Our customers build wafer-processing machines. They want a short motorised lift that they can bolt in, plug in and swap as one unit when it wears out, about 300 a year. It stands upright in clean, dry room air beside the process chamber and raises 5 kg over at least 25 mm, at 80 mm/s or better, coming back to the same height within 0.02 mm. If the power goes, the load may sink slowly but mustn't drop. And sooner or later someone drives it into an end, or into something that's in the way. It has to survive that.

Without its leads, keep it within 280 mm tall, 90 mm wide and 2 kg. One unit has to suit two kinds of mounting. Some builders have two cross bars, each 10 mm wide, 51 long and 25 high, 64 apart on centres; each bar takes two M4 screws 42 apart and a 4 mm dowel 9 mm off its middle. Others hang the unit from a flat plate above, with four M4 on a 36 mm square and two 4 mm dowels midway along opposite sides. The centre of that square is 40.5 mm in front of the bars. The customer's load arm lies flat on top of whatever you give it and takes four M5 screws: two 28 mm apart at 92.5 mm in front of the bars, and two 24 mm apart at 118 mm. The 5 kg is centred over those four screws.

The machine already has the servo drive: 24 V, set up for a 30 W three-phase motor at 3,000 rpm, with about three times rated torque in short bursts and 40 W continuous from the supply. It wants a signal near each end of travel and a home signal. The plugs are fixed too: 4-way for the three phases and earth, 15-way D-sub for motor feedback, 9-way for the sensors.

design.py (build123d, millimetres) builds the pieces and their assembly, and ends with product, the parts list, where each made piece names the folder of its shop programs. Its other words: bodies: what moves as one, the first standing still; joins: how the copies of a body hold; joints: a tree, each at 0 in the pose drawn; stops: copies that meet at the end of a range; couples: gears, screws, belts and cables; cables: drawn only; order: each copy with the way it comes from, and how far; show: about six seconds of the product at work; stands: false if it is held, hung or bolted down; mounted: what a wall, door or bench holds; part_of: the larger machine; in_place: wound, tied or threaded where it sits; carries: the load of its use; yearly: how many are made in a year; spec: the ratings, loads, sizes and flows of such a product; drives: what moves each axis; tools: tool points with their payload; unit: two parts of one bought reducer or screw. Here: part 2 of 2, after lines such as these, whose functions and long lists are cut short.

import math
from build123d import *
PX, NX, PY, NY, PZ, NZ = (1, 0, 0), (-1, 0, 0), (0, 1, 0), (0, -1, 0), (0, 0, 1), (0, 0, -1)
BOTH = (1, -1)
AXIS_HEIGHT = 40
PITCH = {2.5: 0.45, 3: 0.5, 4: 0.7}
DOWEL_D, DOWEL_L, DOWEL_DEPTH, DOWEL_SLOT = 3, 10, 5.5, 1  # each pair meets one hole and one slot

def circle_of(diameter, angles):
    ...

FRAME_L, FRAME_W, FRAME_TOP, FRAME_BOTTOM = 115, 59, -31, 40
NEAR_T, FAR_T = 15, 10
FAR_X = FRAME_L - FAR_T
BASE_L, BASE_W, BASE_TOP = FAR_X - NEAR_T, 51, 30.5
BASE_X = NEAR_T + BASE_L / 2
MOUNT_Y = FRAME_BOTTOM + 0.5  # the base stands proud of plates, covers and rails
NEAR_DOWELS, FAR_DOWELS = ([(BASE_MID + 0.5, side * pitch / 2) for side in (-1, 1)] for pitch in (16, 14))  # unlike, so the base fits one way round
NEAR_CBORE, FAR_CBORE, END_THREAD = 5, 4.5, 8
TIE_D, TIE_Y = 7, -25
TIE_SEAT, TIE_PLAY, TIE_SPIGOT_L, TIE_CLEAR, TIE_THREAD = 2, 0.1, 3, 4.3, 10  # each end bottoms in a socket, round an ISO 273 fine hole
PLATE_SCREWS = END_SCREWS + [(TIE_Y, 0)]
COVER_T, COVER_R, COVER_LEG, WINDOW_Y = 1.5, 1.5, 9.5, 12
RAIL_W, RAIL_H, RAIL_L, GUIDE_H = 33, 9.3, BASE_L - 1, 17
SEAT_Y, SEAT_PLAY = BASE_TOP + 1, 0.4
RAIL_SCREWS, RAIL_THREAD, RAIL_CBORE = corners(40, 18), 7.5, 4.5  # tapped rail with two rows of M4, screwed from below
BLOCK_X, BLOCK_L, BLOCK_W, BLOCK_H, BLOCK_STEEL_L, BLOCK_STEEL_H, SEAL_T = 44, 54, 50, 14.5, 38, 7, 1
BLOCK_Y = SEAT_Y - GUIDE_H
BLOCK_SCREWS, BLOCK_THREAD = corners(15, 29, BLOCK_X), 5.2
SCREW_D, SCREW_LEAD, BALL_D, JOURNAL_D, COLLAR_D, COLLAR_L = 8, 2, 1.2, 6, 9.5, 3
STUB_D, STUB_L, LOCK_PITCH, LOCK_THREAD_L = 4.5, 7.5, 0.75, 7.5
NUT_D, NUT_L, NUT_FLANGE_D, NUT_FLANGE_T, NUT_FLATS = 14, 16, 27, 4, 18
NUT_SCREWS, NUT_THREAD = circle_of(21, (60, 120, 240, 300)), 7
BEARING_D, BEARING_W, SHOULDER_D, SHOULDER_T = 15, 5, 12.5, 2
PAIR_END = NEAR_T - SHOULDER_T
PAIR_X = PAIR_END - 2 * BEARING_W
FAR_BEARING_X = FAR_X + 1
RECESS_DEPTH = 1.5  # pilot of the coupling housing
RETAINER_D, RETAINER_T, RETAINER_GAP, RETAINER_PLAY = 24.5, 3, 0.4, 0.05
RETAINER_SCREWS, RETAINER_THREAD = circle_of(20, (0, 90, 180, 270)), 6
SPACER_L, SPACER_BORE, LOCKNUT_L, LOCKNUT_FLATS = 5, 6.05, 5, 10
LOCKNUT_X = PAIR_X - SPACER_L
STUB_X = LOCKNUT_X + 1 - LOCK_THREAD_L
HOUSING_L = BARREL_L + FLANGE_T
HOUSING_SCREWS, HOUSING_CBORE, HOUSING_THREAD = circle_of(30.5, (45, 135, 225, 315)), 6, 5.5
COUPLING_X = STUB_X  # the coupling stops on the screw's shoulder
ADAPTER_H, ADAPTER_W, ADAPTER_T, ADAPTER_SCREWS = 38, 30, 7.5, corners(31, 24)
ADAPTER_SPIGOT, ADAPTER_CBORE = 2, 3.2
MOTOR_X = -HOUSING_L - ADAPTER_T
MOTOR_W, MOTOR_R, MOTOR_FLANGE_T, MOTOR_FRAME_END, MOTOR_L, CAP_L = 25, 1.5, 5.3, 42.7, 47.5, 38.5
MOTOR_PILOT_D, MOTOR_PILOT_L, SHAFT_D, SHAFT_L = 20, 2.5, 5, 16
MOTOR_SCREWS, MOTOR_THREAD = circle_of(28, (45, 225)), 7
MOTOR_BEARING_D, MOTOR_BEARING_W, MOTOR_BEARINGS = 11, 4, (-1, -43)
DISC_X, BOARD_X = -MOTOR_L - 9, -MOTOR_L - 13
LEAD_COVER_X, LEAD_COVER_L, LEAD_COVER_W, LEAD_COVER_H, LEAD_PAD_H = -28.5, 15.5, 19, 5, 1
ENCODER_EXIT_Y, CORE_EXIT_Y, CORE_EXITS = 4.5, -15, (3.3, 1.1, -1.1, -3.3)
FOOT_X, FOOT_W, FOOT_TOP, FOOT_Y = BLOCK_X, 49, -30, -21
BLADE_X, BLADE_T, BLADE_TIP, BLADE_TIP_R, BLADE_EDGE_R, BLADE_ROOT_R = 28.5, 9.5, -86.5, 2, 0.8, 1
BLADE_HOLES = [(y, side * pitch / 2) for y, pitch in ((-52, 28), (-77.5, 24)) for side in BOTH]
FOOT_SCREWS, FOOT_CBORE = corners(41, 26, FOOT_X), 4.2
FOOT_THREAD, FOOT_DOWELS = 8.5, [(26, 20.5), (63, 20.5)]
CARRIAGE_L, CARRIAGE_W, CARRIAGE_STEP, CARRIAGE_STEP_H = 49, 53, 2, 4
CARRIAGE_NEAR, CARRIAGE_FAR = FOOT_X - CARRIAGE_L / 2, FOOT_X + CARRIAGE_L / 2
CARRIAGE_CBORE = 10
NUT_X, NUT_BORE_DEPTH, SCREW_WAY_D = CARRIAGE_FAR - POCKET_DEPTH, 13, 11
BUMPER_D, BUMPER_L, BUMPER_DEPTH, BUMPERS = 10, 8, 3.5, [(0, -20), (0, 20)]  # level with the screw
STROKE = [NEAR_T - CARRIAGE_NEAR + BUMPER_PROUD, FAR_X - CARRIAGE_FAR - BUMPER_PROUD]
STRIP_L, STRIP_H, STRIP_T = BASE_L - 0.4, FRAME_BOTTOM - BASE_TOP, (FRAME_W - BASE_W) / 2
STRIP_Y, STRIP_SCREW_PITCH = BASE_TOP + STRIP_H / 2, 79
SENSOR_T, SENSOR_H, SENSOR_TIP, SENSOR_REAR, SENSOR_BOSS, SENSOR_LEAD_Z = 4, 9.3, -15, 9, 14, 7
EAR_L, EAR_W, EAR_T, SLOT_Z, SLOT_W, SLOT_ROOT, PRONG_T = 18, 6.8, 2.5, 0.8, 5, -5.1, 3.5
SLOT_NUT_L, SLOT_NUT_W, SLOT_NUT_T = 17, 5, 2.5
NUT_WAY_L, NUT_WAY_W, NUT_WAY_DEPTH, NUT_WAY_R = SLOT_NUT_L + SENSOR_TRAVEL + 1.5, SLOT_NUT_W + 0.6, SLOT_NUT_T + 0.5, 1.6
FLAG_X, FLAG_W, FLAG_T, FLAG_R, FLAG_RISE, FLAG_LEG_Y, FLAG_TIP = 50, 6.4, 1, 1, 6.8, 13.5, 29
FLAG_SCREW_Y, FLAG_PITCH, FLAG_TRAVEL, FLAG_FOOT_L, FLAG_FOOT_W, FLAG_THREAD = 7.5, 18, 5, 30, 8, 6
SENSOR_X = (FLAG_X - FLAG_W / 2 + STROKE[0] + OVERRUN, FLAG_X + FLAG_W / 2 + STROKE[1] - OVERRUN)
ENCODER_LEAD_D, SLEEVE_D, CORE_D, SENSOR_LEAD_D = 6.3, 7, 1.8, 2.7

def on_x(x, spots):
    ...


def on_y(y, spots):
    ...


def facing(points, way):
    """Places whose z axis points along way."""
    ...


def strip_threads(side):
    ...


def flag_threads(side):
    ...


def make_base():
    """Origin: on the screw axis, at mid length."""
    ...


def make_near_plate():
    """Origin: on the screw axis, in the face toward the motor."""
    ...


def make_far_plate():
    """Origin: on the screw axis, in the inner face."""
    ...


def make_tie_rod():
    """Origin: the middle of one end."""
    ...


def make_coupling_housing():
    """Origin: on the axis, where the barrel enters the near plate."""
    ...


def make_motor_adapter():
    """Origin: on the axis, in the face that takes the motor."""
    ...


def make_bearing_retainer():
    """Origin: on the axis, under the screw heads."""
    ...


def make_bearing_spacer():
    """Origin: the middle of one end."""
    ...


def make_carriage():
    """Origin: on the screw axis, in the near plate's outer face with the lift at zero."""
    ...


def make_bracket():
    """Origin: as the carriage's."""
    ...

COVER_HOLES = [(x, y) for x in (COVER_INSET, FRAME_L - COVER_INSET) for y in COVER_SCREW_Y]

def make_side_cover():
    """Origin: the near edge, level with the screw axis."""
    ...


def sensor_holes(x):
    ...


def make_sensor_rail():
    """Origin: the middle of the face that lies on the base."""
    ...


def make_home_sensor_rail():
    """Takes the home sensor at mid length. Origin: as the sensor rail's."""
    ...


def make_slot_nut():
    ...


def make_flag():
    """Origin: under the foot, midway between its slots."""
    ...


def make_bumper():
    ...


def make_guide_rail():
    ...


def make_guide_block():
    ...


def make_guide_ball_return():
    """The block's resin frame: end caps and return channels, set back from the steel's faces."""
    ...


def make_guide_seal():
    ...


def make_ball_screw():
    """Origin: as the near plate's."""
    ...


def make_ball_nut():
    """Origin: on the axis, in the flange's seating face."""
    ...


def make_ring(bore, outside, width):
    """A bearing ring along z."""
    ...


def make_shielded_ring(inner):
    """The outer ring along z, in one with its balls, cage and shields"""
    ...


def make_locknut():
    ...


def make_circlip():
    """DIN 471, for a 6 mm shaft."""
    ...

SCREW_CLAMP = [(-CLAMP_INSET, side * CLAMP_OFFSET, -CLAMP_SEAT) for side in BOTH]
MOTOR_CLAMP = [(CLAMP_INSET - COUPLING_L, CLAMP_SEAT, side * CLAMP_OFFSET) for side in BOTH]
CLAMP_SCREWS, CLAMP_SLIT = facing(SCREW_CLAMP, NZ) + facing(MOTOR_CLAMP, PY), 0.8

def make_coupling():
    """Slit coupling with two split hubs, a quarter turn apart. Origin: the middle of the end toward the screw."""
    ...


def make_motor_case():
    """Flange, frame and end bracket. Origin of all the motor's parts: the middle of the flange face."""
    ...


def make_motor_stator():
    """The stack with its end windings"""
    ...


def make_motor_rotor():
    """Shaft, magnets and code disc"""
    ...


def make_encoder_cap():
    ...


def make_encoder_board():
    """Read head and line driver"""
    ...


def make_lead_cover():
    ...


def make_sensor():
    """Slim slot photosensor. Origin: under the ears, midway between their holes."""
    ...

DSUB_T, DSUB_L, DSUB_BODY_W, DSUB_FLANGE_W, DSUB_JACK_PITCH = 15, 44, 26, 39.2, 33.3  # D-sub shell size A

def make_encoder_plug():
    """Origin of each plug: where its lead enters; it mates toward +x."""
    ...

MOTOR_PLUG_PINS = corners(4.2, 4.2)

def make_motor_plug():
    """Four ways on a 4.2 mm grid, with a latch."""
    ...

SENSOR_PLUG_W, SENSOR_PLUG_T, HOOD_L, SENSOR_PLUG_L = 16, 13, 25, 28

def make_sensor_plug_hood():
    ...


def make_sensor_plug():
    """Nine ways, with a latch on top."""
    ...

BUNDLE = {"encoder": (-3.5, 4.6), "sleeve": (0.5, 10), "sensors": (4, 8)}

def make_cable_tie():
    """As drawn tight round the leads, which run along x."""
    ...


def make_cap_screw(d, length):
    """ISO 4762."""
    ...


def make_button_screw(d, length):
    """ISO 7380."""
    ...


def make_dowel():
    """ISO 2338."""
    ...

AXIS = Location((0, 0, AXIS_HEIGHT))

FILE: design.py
def at(x=0, y=0, z=0, turn=(0, 0, 0)):
    return AXIS * Location((x, y, z), turn)


def set_in(points, way, x=0):
    return [at(x) * place for place in facing(points, way)]


ENCODER_PLUG_AT = Location((47.5, -93.5, DSUB_T / 2), (0, 0, 49))
MOTOR_PLUG_AT = Location((76.5, -107, 14.5), (0, 0, 88))
SENSOR_PLUG_AT = Location((86.5, -100.5, SENSOR_PLUG_T / 2 + 0.5), (0, 0, 33))
TIE_AT = Location((21, -87, 0), (0, 0, -36))
LIMITS_AT = [at(x, STRIP_Y, FRAME_W / 2) for x in SENSOR_X]
HOME_AT = at(BASE_X, STRIP_Y, -FRAME_W / 2, (0, 180, 0))
RETAINER_X = RECESS_DEPTH - RETAINER_GAP - RETAINER_T

if __name__ == "__main__":
    cover, slot_nut, flag, bumper, seal, sensor, dowel = make_side_cover(), make_slot_nut(), make_flag(), make_bumper(), make_guide_seal(), make_sensor(), make_dowel()
    pair_inner, pair_outer = make_ring(JOURNAL_D, COLLAR_D, BEARING_W), make_shielded_ring(COLLAR_D)
    motor_bearing = make_ring(SHAFT_D + 0.05, MOTOR_BEARING_D, MOTOR_BEARING_W)
    m4x30, m4x16, m4x12, m4x10, m3x10, m25x12, m25x8 = (make_cap_screw(*size) for size in ((4, 30), (4, 16), (4, 12), (4, 10), (3, 10), (2.5, 12), (2.5, 8)))
    button_m25, button_m3 = make_button_screw(2.5, 6), make_button_screw(3, 8)
    pair = set_in([(PAIR_END - k * BEARING_W, 0, 0) for k in (1, 2)], PX)
    far_bearing, = set_in([(FAR_BEARING_X, 0, 0)], PX)
    assembly = Compound(children=[
        at(BASE_X) * make_base(),  # Base-1
        at() * make_near_plate(),  # Near end plate-1
        at(FAR_X) * make_far_plate(),  # Far end plate-1
        at(NEAR_T - TIE_SEAT, TIE_Y) * make_tie_rod(),  # Tie rod-1
        at() * make_coupling_housing(),  # Coupling housing-1
        at(MOTOR_X) * make_motor_adapter(),  # Motor adapter-1
        at(RETAINER_X) * make_bearing_retainer(),  # Bearing retainer-1
        at(LOCKNUT_X) * make_bearing_spacer(),  # Bearing spacer-1
        at() * make_carriage(),  # Carriage-1
        at() * make_bracket(),  # Bracket-1
        *[at(z=z) * cover for z in (FRAME_W / 2, -FRAME_W / 2 - COVER_T)],  # Side cover
        at(BASE_X, STRIP_Y, BASE_W / 2) * make_sensor_rail(),  # Sensor rail-1
        at(BASE_X, STRIP_Y, -BASE_W / 2, (0, 180, 0)) * make_home_sensor_rail(),  # Home sensor rail-1
        *[at(x, STRIP_Y, BASE_W / 2 + NUT_WAY_DEPTH - SLOT_NUT_T) * slot_nut for x in SENSOR_X],  # Slot nut
        *[at(FLAG_X, FLAG_SCREW_Y, side * CARRIAGE_W / 2, (0, 90 - 90 * side, 0)) * flag for side in BOTH],  # Flag
        *[place * bumper for place in set_in(on_x(CARRIAGE_NEAR + BUMPER_DEPTH, BUMPERS), NX) + set_in(on_x(CARRIAGE_FAR - BUMPER_DEPTH, BUMPERS), PX)],  # Bumper
        at(BASE_X) * make_guide_rail(),  # Guide rail-1
        at(BLOCK_X) * make_guide_block(),  # Guide block-1
        at(BLOCK_X) * make_guide_ball_return(),  # Guide ball return-1
        *[at(BLOCK_X + end * (BLOCK_L / 2 - SEAL_T), turn=(0, 90 - 90 * end, 0)) * seal for end in BOTH],  # Guide end seal
        at() * make_ball_screw(),  # Ball screw-1
        at(NUT_X) * make_ball_nut(),  # Ball nut-1
        *[place * pair_inner for place in pair],  # Thrust bearing inner ring
        *[place * pair_outer for place in pair],  # Thrust bearing outer ring
        far_bearing * make_ring(JOURNAL_D, 8.9, BEARING_W),  # Far bearing inner ring-1
        far_bearing * make_shielded_ring(8.9),  # Far bearing outer ring-1
        set_in([(LOCKNUT_X - LOCKNUT_L, 0, 0)], PX)[0] * make_locknut(),  # Locknut-1
        set_in([(FAR_BEARING_X + BEARING_W + 0.05, 0, 0)], PX)[0] * make_circlip(),  # Circlip-1
        at(COUPLING_X) * make_coupling(),  # Coupling-1
        at(MOTOR_X) * make_motor_case(),  # Motor case-1
        at(MOTOR_X) * make_motor_stator(),  # Motor stator-1
        at(MOTOR_X) * make_motor_rotor(),  # Motor rotor-1
        *[place * motor_bearing for place in set_in([(x, 0, 0) for x in MOTOR_BEARINGS], NX, MOTOR_X)],  # Motor bearing
        at(MOTOR_X) * make_encoder_cap(),  # Encoder cap-1
        at(MOTOR_X) * make_encoder_board(),  # Encoder board-1
        at(MOTOR_X) * make_lead_cover(),  # Motor lead cover-1
        *[place * sensor for place in LIMITS_AT],  # Limit sensor
        HOME_AT * sensor,  # Home sensor-1
        ENCODER_PLUG_AT * make_encoder_plug(),  # Encoder plug-1
        MOTOR_PLUG_AT * make_motor_plug(),  # Motor plug-1
        SENSOR_PLUG_AT * make_sensor_plug(),  # Sensor plug-1
        SENSOR_PLUG_AT * make_sensor_plug_hood(),  # Sensor plug hood-1
        TIE_AT * make_cable_tie(),  # Cable tie-1
        *[place * dowel for place in set_in(on_x(NEAR_T + DOWEL_DEPTH, NEAR_DOWELS), NX) + set_in(on_y(FOOT_Y + DOWEL_DEPTH, FOOT_DOWELS), NY) + set_in(on_x(FAR_X - DOWEL_DEPTH, FAR_DOWELS), PX)],  # Dowel
        *[place * m4x10 for place in set_in(on_y(MOUNT_Y - RAIL_CBORE, RAIL_SCREWS), PY, BASE_X)],  # Rail screw
        *[place * m4x30 for place in set_in(on_y(FOOT_Y + CARRIAGE_CBORE, BLOCK_SCREWS), NY)],  # Carriage screw, thread lock
        *[place * m3x10 for place in set_in(on_x(NUT_X + NUT_FLANGE_T, NUT_SCREWS), PX)],  # Nut flange screw, thread lock
        *[place * m25x8 for place in set_in(on_x(RETAINER_X, RETAINER_SCREWS), NX)],  # Retainer screw, thread lock
        *[place * m25x12 for place in set_in(on_x(NEAR_T - HOUSING_CBORE, HOUSING_SCREWS), PX)],  # Housing screw
        *[place * m4x16 for place in set_in(on_x(NEAR_CBORE, PLATE_SCREWS), NX)],  # Near plate screw
        *[place * m4x12 for place in set_in(on_x(FRAME_L - FAR_CBORE, PLATE_SCREWS), PX)],  # Far plate screw
        *[place * m3x10 for place in set_in(on_x(-HOUSING_L - ADAPTER_CBORE, MOTOR_SCREWS), PX)],  # Motor screw, thread lock
        *[place * m25x12 for place in set_in(on_x(MOTOR_X, ADAPTER_SCREWS), NX)],  # Adapter screw
        *[at(COUPLING_X) * place * m25x8 for place in CLAMP_SCREWS],  # Clamp screw, thread lock
        *[place * m4x12 for place in set_in(on_y(FOOT_TOP + FOOT_CBORE, FOOT_SCREWS), NY)],  # Bracket screw
        *[place * button_m3 for side in BOTH for place in set_in([(x, y, z + side * STRIP_T) for x, y, z in strip_threads(side)], (0, 0, side), BASE_X)],  # Sensor rail screw
        *[place * button_m25 for side in BOTH for place in set_in([(x, y, z + side * FLAG_T) for x, y, z in flag_threads(side)], (0, 0, side))],  # Flag screw, thread lock
        *[place * Location((x, y, EAR_T)) * button_m25 for place in (*LIMITS_AT, HOME_AT) for x, y in sensor_holes(0)],  # Sensor screw
        *[place * button_m25 for side in BOTH for place in set_in([(x, y, side * (FRAME_W / 2 + COVER_T)) for x, y in COVER_HOLES], (0, 0, side))],  # Cover screw
    ])


# ---------------------------------------------------------------- product


def copies(name, *numbers):
    return [f"{name}-{n}" for n in numbers]


def all_of(name, count):
    return copies(name, *range(1, count + 1))


def put(names, way, travel):
    return {"put": [names] if isinstance(names, str) else names, "from": way, "travel": travel}


def thread(d, start, way, length, male=False, pitch=None):
    return {"male": male, "d": d, "pitch": pitch or PITCH[d], "from": start, "to": tuple(Vector(start) + Vector(way) * length)}


def made(folder, material, finish):
    return {"folder": folder, "material": material, "finish": finish}


def bought(name, finish, material, grams, **more):
    return {"bought": name, "finish": finish, "material": material, "grams": grams, **more}


def screw(size):
    return {"bought": size, "finish": "stainless steel"}


def lead(d, finish, points, first, last):
    """A lead through the points, leaving along first and arriving along last."""
    spots = [Vector(p) for p in points]
    ways = [Vector(first), *((b - a).normalized() + (c - b).normalized() for a, b, c in zip(spots, spots[1:], spots[2:])), Vector(last)]
    return {"d": d, "finish": finish, "through": [["frame", tuple(p), tuple(w.normalized())] for p, w in zip(spots, ways)]}


def on(place, *point):
    return (place * Location(point)).position


def heading(place):
    return on(place, 1, 0, 0) - place.position


ALUMINIUM, CLEAR_ANODISED, STAINLESS = "aluminium 6061-T6", "aluminium", "stainless steel"
MOTOR = "AC servo motor 25 mm, 30 W, 24 V, 0.095 N m, 3000 rpm, with 17-bit encoder"
BALL_SCREW = "ground ball screw 8 x 2 with flanged nut"
GUIDE = "wide four-row profile rail guide, size 17, tapped rail 33 x 9.3, with block 50 x 54, static ratings 9.6 kN and 62 N m in pitch"
THRUST_BEARING = "angular contact ball bearing 6 x 15 x 5"
SENSOR = "slot photosensor 24 V 15 mA, 5 mm slot, with lead"
SENSOR_PLUG = "9-way locking plug 4.2 mm with strain relief hood"
MOTOR_TORQUE, MOTOR_PEAK, MOTOR_RPM, EFFICIENCY, PAYLOAD_KG = 0.095, 0.28, 3000, 0.9, 5
PAYLOAD_N = 10 * PAYLOAD_KG
THRUST_PER_NM = 2000 * math.pi * EFFICIENCY / SCREW_LEAD
MOTOR_PARTS = ["Motor case-1", "Motor stator-1", "Motor rotor-1", *all_of("Motor bearing", 2), "Encoder cap-1", "Encoder board-1", "Motor lead cover-1"]
BLOCK_PARTS = ["Guide block-1", "Guide ball return-1", *all_of("Guide end seal", 2)]
BLADE_MIDDLE = (BLADE_X + BLADE_T, sum(y for y, _ in BLADE_HOLES) / len(BLADE_HOLES), AXIS_HEIGHT)

ENCODER_ROUTE = [(-141, 1, 33), (-146, -6, 22), (-143, -14, 12), (-133, -23, 6), (-115, -33, 3.5), (-92, -36, 3.3), (-65, -34, 3.3), (-44, -35, 3.3), (-26, -45, 3.3), (-6, -65, 3.3), (10, -83, 4), on(TIE_AT, 0, *BUNDLE["encoder"]), (31, -97.5, 5)]
SLEEVE_ROUTE = [(-56, -17.5, 35), (-43, -27, 28), (-30, -38, 20), (-17, -50, 14), (-3, -63, 11), (10, -77, 10.5), on(TIE_AT, 0, *BUNDLE["sleeve"]), (35, -94.5, 13.5), (49.5, -101, 21.5), (65, -98.5, 26), (82, -84.5, 27), (98, -75, 23), (113.5, -80, 19.5), (120, -95, 15), (112, -114, 9), (101, -124, 7), (88, -128, 7)]
SENSOR_ROUTES = [
    [(49.5, 55.5, 71), (53, 61, 57), (56, 65, 35), (54.5, 63, 14), (50.5, 55, 4), (46, 45, 1.6), (42, 35, 1.4), (33, 12, 1.4), (19.5, -27, 1.4), (13, -39, 2.5), (9.5, -51, 4.5), (10, -64, 6), (15.5, -75, 6.5),
     on(TIE_AT, 0, 4.7, 6.9), (38, -89, 12), (50, -93.5, 16.5), (61, -98.5, 14), (70, -103.5, 9)],
    [(83.5, 55, 72), (81.5, 57.5, 60), (79, 57.5, 43), (80, 58.5, 26), (83.5, 58, 12), (86, 52.5, 3.8), (86, 44, 1.6), (83.5, 34, 1.4), (76, 18, 1.4), (55, -8, 1.4), (29, -29, 1.4), (16, -41, 1.4), (10, -53, 1.6), (10.5, -65, 3), (15, -77, 4.5),
     on(TIE_AT, 0, 2.3, 5.4), (37, -92.5, 8.5), (48, -97.5, 13.5), (59, -101.5, 12), (69, -105, 6.5)],
    [(62.5, 56.5, 2.5), (71, 61, 1.6), (79.5, 56, 1.4), (81, 45, 1.4), (71, 19, 1.4), (48, -6, 1.4), (31, -20, 1.6), (23, -30, 3.5), (19.5, -41, 5), (16.5, -55, 5.5), (15.5, -68, 7.5),
     on(TIE_AT, 0, 5.3, 9.6), (36, -90.5, 15.5), (49, -92, 19.5), (61, -95.5, 17), (72, -100.5, 8.5)],
]
SENSOR_ENTRIES = circle_of(1.2 * SENSOR_LEAD_D, (120, 240, 0))
CORE_COLOURS = ["#4c9a3c plastic", "#d62f57 plastic", "white plastic", "#3c3c40 plastic"]


def motor_core(k):
    """One of earth, U, V and W: out of the lead cover, through the sleeve, into the plug."""
    side, high = MOTOR_PLUG_PINS[k]
    spots = [Vector(p) for p in SLEEVE_ROUTE]
    ways = [b - a for a, b in zip(spots[:1] + spots, spots[1:] + spots[-1:])]
    inside = [p + (Vector(PZ).cross(w).normalized() * side + Vector(PZ) * high) * 0.45 for p, w in zip(spots, ways)]
    start = on(at(MOTOR_X), LEAD_COVER_X - 3, CORE_EXIT_Y, CORE_EXITS[k])
    return lead(CORE_D, CORE_COLOURS[k], [start, *inside, on(MOTOR_PLUG_AT, 4, side, high)], PX, heading(MOTOR_PLUG_AT))


def marker(d, points):
    """A white sleeve on a lead, between the second and the last but one of its points."""
    whole = lead(d + 0.6, "white plastic", points, PX, PX)
    return {**whole, "through": whole["through"][1:-1]}


def sensor_lead(k):
    start = on((*LIMITS_AT, HOME_AT)[k], 0, SENSOR_BOSS - 3, SENSOR_LEAD_Z)
    return lead(SENSOR_LEAD_D, "black rubber", [start, *SENSOR_ROUTES[k], on(SENSOR_PLUG_AT, HOOD_L - 1, *SENSOR_ENTRIES[k])], PY, heading(SENSOR_PLUG_AT))


product = {
    "name": "Single-axis servo linear actuator with ball screw",
    "yearly": 300,
    "part_of": "semiconductor wafer-processing machine",
    "stands": False,
    "mounted": ["Base-1"],
    "pieces": {
        "Base": made("base", ALUMINIUM, CLEAR_ANODISED),
        "Near end plate": made("near_plate", ALUMINIUM, CLEAR_ANODISED),
        "Far end plate": made("far_plate", ALUMINIUM, CLEAR_ANODISED),
        "Tie rod": made("tie_rod", "stainless steel 303", STAINLESS),
        "Coupling housing": made("coupling_housing", ALUMINIUM, CLEAR_ANODISED),
        "Motor adapter": made("motor_adapter", ALUMINIUM, CLEAR_ANODISED),
        "Bearing retainer": made("bearing_retainer", "stainless steel 303", STAINLESS),
        "Bearing spacer": made("bearing_spacer", "stainless steel 303", STAINLESS),
        "Carriage": made("carriage", ALUMINIUM, CLEAR_ANODISED),
        "Bracket": made("bracket", ALUMINIUM, CLEAR_ANODISED),
        "Side cover": made("side_cover", "aluminium 5052-H32", "black anodised"),
        "Sensor rail": made("sensor_rail", ALUMINIUM, CLEAR_ANODISED),
        "Home sensor rail": made("home_sensor_rail", ALUMINIUM, CLEAR_ANODISED),
        "Slot nut": made("slot_nut", "stainless steel 304", STAINLESS),
        "Flag": made("flag", "stainless steel 304", STAINLESS),
        "Bumper": made("bumper", "TPU", "#d9d2a0 plastic"),  # 95 Shore A, about 1000 N/mm a pair
        "Guide rail": bought(GUIDE, STAINLESS, "stainless steel 420", 196, threads=[thread(4, p, NY, RAIL_THREAD) for p in on_y(SEAT_Y, RAIL_SCREWS)]),
        "Guide block": bought(GUIDE, STAINLESS, "stainless steel 420", 108, threads=[thread(4, (x - BLOCK_X, BLOCK_Y, z), PY, BLOCK_THREAD) for x, z in BLOCK_SCREWS]),
        "Guide ball return": bought(GUIDE, "black plastic", "acetal (POM)", 12),
        "Guide end seal": bought(GUIDE, "#5a1c18 plastic", "rubber NBR", 0.5),
        "Ball screw": bought(BALL_SCREW, "steel", "bearing steel 100Cr6", 42, threads=[thread(JOURNAL_D, (STUB_X, 0, 0), PX, LOCK_THREAD_L, True, LOCK_PITCH)]),
        "Ball nut": bought(BALL_SCREW, "steel", "case-hardening steel 16MnCr5", 22),
        "Thrust bearing inner ring": bought(THRUST_BEARING, "steel", "bearing steel 100Cr6", 1.3),
        "Thrust bearing outer ring": bought(THRUST_BEARING, "steel", "bearing steel 100Cr6", 2.7),
        "Far bearing inner ring": {"bought": "BEARING 696"},
        "Far bearing outer ring": {"bought": "BEARING 696"},
        "Locknut": bought("self-locking bearing locknut M6 x 0.75", STAINLESS, "stainless steel 304", 2, threads=[thread(JOURNAL_D, (0, 0, 0), PZ, LOCKNUT_L, pitch=LOCK_PITCH)]),
        "Circlip": bought("circlip DIN 471 6 x 0.7", "blackened steel", "spring steel", 0.1, flexible=True),
        "Coupling": bought("slit clamp coupling 19 x 27, bores 5 and 4.5, 1 N m", "aluminium", "aluminium 7075-T6", 15,
                           threads=[thread(2.5, (x, y, CLAMP_SLIT / 2), PZ, 6.5) for x, y, _ in SCREW_CLAMP] + [thread(2.5, (x, -CLAMP_SLIT / 2, z), NY, 6.5) for x, _, z in MOTOR_CLAMP]),
        "Motor case": bought(MOTOR, "aluminium", ALUMINIUM, 42, threads=[thread(3, p, NX, MOTOR_THREAD) for p in on_x(0, MOTOR_SCREWS)]),
        "Motor stator": bought(MOTOR, "copper", "electrical steel M270-35A", 62),
        "Motor rotor": bought(MOTOR, "steel", "steel C45", 31),
        "Motor bearing": bought(MOTOR, "steel", "bearing steel 100Cr6", 1.7),
        "Encoder cap": bought(MOTOR, "#2b2c2e plastic", "PBT-GF30", 11),
        "Encoder board": bought(MOTOR, "green plastic", "FR4", 3),
        "Motor lead cover": bought(MOTOR, "#2b2c2e plastic", "PBT-GF30", 2),
        "Limit sensor": bought(SENSOR, "black plastic", "PBT-GF30", 3),
        "Home sensor": bought(SENSOR, "black plastic", "PBT-GF30", 3),
        "Encoder plug": bought("D-sub plug 15-way with metal hood", "nickel", "zinc", 42),
        "Motor plug": bought("4-way locking plug 4.2 mm, 9 A", "#dcdccb plastic", "PA6", 3),
        "Sensor plug": bought(SENSOR_PLUG, "#8e3434 plastic", "PA6", 5),
        "Sensor plug hood": bought(SENSOR_PLUG, "#2b2c2e plastic", "PA6", 4),
        "Cable tie": bought("cable tie 2.5 x 100", "#e6e6da plastic", "PA6", 0.3, flexible=True),
        "Dowel": screw("ISO2338 3x10"),
        "Rail screw": screw("ISO4762 M4x10"),
        "Carriage screw, thread lock": screw("ISO4762 M4x30"),
        "Nut flange screw, thread lock": screw("ISO4762 M3x10"),
        "Retainer screw, thread lock": screw("ISO4762 M2.5x8"),
        "Housing screw": screw("ISO4762 M2.5x12"),
        "Near plate screw": screw("ISO4762 M4x16"),
        "Far plate screw": screw("ISO4762 M4x12"),
        "Motor screw, thread lock": screw("ISO4762 M3x10"),
        "Adapter screw": screw("ISO4762 M2.5x12"),
        "Clamp screw, thread lock": screw("ISO4762 M2.5x8"),
        "Bracket screw": screw("ISO4762 M4x12"),
        "Sensor rail screw": screw("ISO7380 M3x8"),
        "Flag screw, thread lock": screw("ISO7380 M2.5x6"),
        "Sensor screw": screw("ISO7380 M2.5x6"),
        "Cover screw": screw("ISO7380 M2.5x6"),
    },
    "bodies": {
        "frame": ["Base-1"],
        "carriage": ["Carriage-1", "Bracket-1", "Ball nut-1", *BLOCK_PARTS, *all_of("Flag", 2), *all_of("Bumper", 4), *copies("Dowel", 3, 4),
                     *all_of("Carriage screw, thread lock", 4), *all_of("Nut flange screw, thread lock", 4), *all_of("Bracket screw", 4), *all_of("Flag screw, thread lock", 4)],
        "spindle": ["Ball screw-1", "Motor rotor-1", "Coupling-1", "Locknut-1", "Bearing spacer-1", "Circlip-1", "Far bearing inner ring-1",
                    *all_of("Thrust bearing inner ring", 2), *all_of("Clamp screw, thread lock", 4)],
    },
    "joins": [
        *[[pin, "Base-1", "press"] for pin in copies("Dowel", 1, 2, 5, 6)],  # m6 in H7 is only a light drive fit: each dowel is shut in between two blind holes
        *[[pin, "Carriage-1", "press"] for pin in copies("Dowel", 3, 4)],
        *[[bumper, "Carriage-1", "snap"] for bumper in all_of("Bumper", 4)],  # squeezed through the seat's ring, it swells again behind it
        *[[seal, "Guide ball return-1", "press"] for seal in all_of("Guide end seal", 2)],
        ["Coupling-1", "Ball screw-1", "clamp"],
        ["Coupling-1", "Motor rotor-1", "clamp"],
        ["Far bearing inner ring-1", "Ball screw-1", "press"],  # journal k5, between a shoulder and the circlip
        ["Circlip-1", "Ball screw-1", "snap"],
    ],
    "joints": [
        {"name": "lift", "type": "slide", "on": "frame", "moves": "carriage", "at": (BLOCK_X, SEAT_Y - RAIL_H / 2, AXIS_HEIGHT), "axis": PX, "range": STROKE},  # from bumper to bumper; the limits trip 30 apart
        {"name": "spindle", "type": "hinge", "on": "frame", "moves": "spindle", "at": (PAIR_X + BEARING_W, 0, AXIS_HEIGHT), "axis": PX},
    ],
    "couples": [{"follows": "spindle", "drive": "lift", "ratio": -360 / SCREW_LEAD, "between": ["Ball screw-1", "Ball nut-1"], "unit": True}],
    "stops": [
        {"joint": "lift", "at": STROKE[0], "between": ["Bumper-1", "Near end plate-1"]},
        {"joint": "lift", "at": STROKE[1], "between": ["Bumper-3", "Far end plate-1"]},
    ],
    # The guide block bears 62 N m in pitch: at the tool point the rated thrust asks 17, and a jam at the motor's peak 51.
    "drives": [{"joint": "lift", "by": ["Motor stator-1", "Motor rotor-1"], "rated": round(MOTOR_TORQUE * THRUST_PER_NM), "peak": round(MOTOR_PEAK * THRUST_PER_NM), "speed": MOTOR_RPM * SCREW_LEAD / 60, "brake": False}],
    "tools": [{"on": "Bracket-1", "at": BLADE_MIDDLE, "payload_kg": PAYLOAD_KG}],
    "carries": [{"on": ["Bracket-1"], "newtons": PAYLOAD_N, "way": NX}],  # in its host the unit stands upright, so the payload's weight acts along the screw
    # The host machine holds the servo drive, the fused supplies and the stop button, whose interlock cuts the drive's 24 V bus.
    # 5 V, 0.15 A, from the drive: the encoder and its serial pair, by the D-sub and the shielded encoder lead.
    # 24 V, 45 mA, from the host's control supply: two limit sensors and the home sensor, each by a three-core lead and three ways of the sensor plug to its input on the drive.
    # The limits conduct while clear, so a broken lead stops travel.
    # 24 V, 30 mA, through the same interlock: the coil of the host's braking relay, whose normally closed 10 A contacts short U, V and W at a stop or a loss of mains.
    # The motor has no holding brake and the screw runs back: with the windings shorted the load sinks at under 10 mm/s onto the bumpers, where the lift is parked before a plug is pulled.
    "cables": [
        lead(ENCODER_LEAD_D, "black rubber", [on(at(MOTOR_X), BOARD_X - 5, ENCODER_EXIT_Y, 0), on(at(MOTOR_X), -MOTOR_L - CAP_L, ENCODER_EXIT_Y, 0), *ENCODER_ROUTE, on(ENCODER_PLUG_AT, 4, 0, 0)], NX, heading(ENCODER_PLUG_AT)),
        lead(SLEEVE_D, "black rubber", SLEEVE_ROUTE, (13, -7, -6), (-13, -1, 0)),
        marker(ENCODER_LEAD_D, ENCODER_ROUTE[-4:] + [ENCODER_PLUG_AT.position]),
        marker(SLEEVE_D, SLEEVE_ROUTE[-5:-1]),
        *[motor_core(k) for k in range(4)],
        *[sensor_lead(k) for k in range(3)],
    ],
    "order": [
        {"put": ["Base-1"]},
        put(copies("Dowel", 1, 2), NX, 10),
        put(copies("Dowel", 5, 6), PX, 10),
        put(["Guide rail-1", *BLOCK_PARTS], NY, 20),
        put(all_of("Rail screw", 4), PY, 20),  # tightened with the rail pressed against its shoulder
        {"group": "carriage", "steps": [
            {"put": ["Carriage-1"]},
            put(copies("Bumper", 1, 2), NX, 10),
            put(copies("Bumper", 3, 4), PX, 10),
            put(copies("Dowel", 3, 4), NY, 10)]},
        put("@carriage", NY, 20),
        put(all_of("Carriage screw, thread lock", 4), NY, 45),  # tightened with the carriage's lip pressed against the block's reference side
        {"group": "screw", "steps": [
            {"put": ["Ball screw-1", "Ball nut-1"]},
            put(["Far bearing inner ring-1", "Far bearing outer ring-1"], PX, 15),
            put("Circlip-1", PX, 10)]},
        put("@screw", PX, 130),
        {"group": "bearing end", "steps": [
            {"put": ["Near end plate-1"]},
            put(["Thrust bearing inner ring-1", "Thrust bearing outer ring-1"], NX, 20),
            put(["Thrust bearing inner ring-2", "Thrust bearing outer ring-2"], NX, 15),
            put("Bearing retainer-1", NX, 10),
            put(all_of("Retainer screw, thread lock", 4), NX, 15),
            put("Coupling housing-1", NX, 15),
            put(all_of("Housing screw", 4), PX, 25)]},
        put("@bearing end", NX, 40),
        put(all_of("Near plate screw", 3), NX, 25),
        put("Bearing spacer-1", NX, 50),
        put("Locknut-1", NX, 45),
        put(all_of("Nut flange screw, thread lock", 4), PX, 60),  # only started, so that the nut still floats
        put("Tie rod-1", PX, 105),
        put("Near plate screw-4", NX, 25),  # with the rod held by its flats
        put("Far end plate-1", PX, 20),
        put(all_of("Far plate screw", 4), PX, 20),  # then, with the screw in both bearings and the lift at mid stroke, the nut's flange is tightened through the far plate's holes
        {"group": "coupling", "steps": [
            {"put": ["Coupling-1"]},
            put(copies("Clamp screw, thread lock", 1, 2), NZ, 25),
            put(copies("Clamp screw, thread lock", 3, 4), PY, 25)]},
        put("@coupling", NX, 35),  # with its screws started, up to the screw's shoulder; its front hub is tightened through the barrel's holes
        {"group": "motor", "steps": [
            {"put": MOTOR_PARTS},
            put("Motor adapter-1", PX, 25),
            put(all_of("Motor screw, thread lock", 2), PX, 25)]},
        put("@motor", NX, 40),
        put(all_of("Adapter screw", 4), NX, 15),  # then the coupling's rear hub is tightened through the flange's holes
        put("Bracket-1", NY, 20),
        put(all_of("Bracket screw", 4), NY, 20),
        put("Flag-1", PZ, 15),
        put(copies("Flag screw, thread lock", 1, 2), PZ, 15),
        put("Flag-2", NZ, 15),
        put(copies("Flag screw, thread lock", 3, 4), NZ, 15),
        {"group": "home", "steps": [
            {"put": ["Home sensor rail-1"]},
            put("Home sensor-1", NZ, 15),
            put(copies("Sensor screw", 5, 6), NZ, 15)]},
        put("@home", PY, 30),
        put(copies("Sensor rail screw", 3, 4), NZ, 15),
        {"group": "limits", "steps": [
            {"put": ["Sensor rail-1"]},
            put(all_of("Slot nut", 2), NZ, 10),
            put(all_of("Limit sensor", 2), PZ, 15),
            put(all_of("Sensor screw", 4), PZ, 15)]},
        put("@limits", PY, 30),
        put(copies("Sensor rail screw", 1, 2), PZ, 15),
        put("Side cover-1", PZ, 15),
        put(all_of("Cover screw", 4), PZ, 15),
        put("Side cover-2", NZ, 15),
        put(copies("Cover screw", 5, 6, 7, 8), NZ, 15),
        put("Encoder plug-1", PZ, 20),
        put(["Sensor plug-1", "Sensor plug hood-1"], PZ, 20),
        put("Motor plug-1", PZ, 20),
        {"put": ["Cable tie-1"], "in_place": "tied"},
    ],
    "show": [
        {"move": {"lift": 30}, "seconds": 2},
        {"move": {"lift": 15}, "seconds": 1},
        {"move": {"lift": 30}, "seconds": 1},
        {"move": {"lift": 0}, "seconds": 2},
    ],
    "spec": {
        "grams": 1650,
        "volts": 24,
        "watts": 40,
        "rpm": MOTOR_RPM,
        "loads": [{"on": "Bracket-1", "newtons": PAYLOAD_N, "way": NX, "at": BLADE_MIDDLE}],
        "mates": [["Base-1", "M4"], ["Far end plate-1", "M4"]],
    },
}
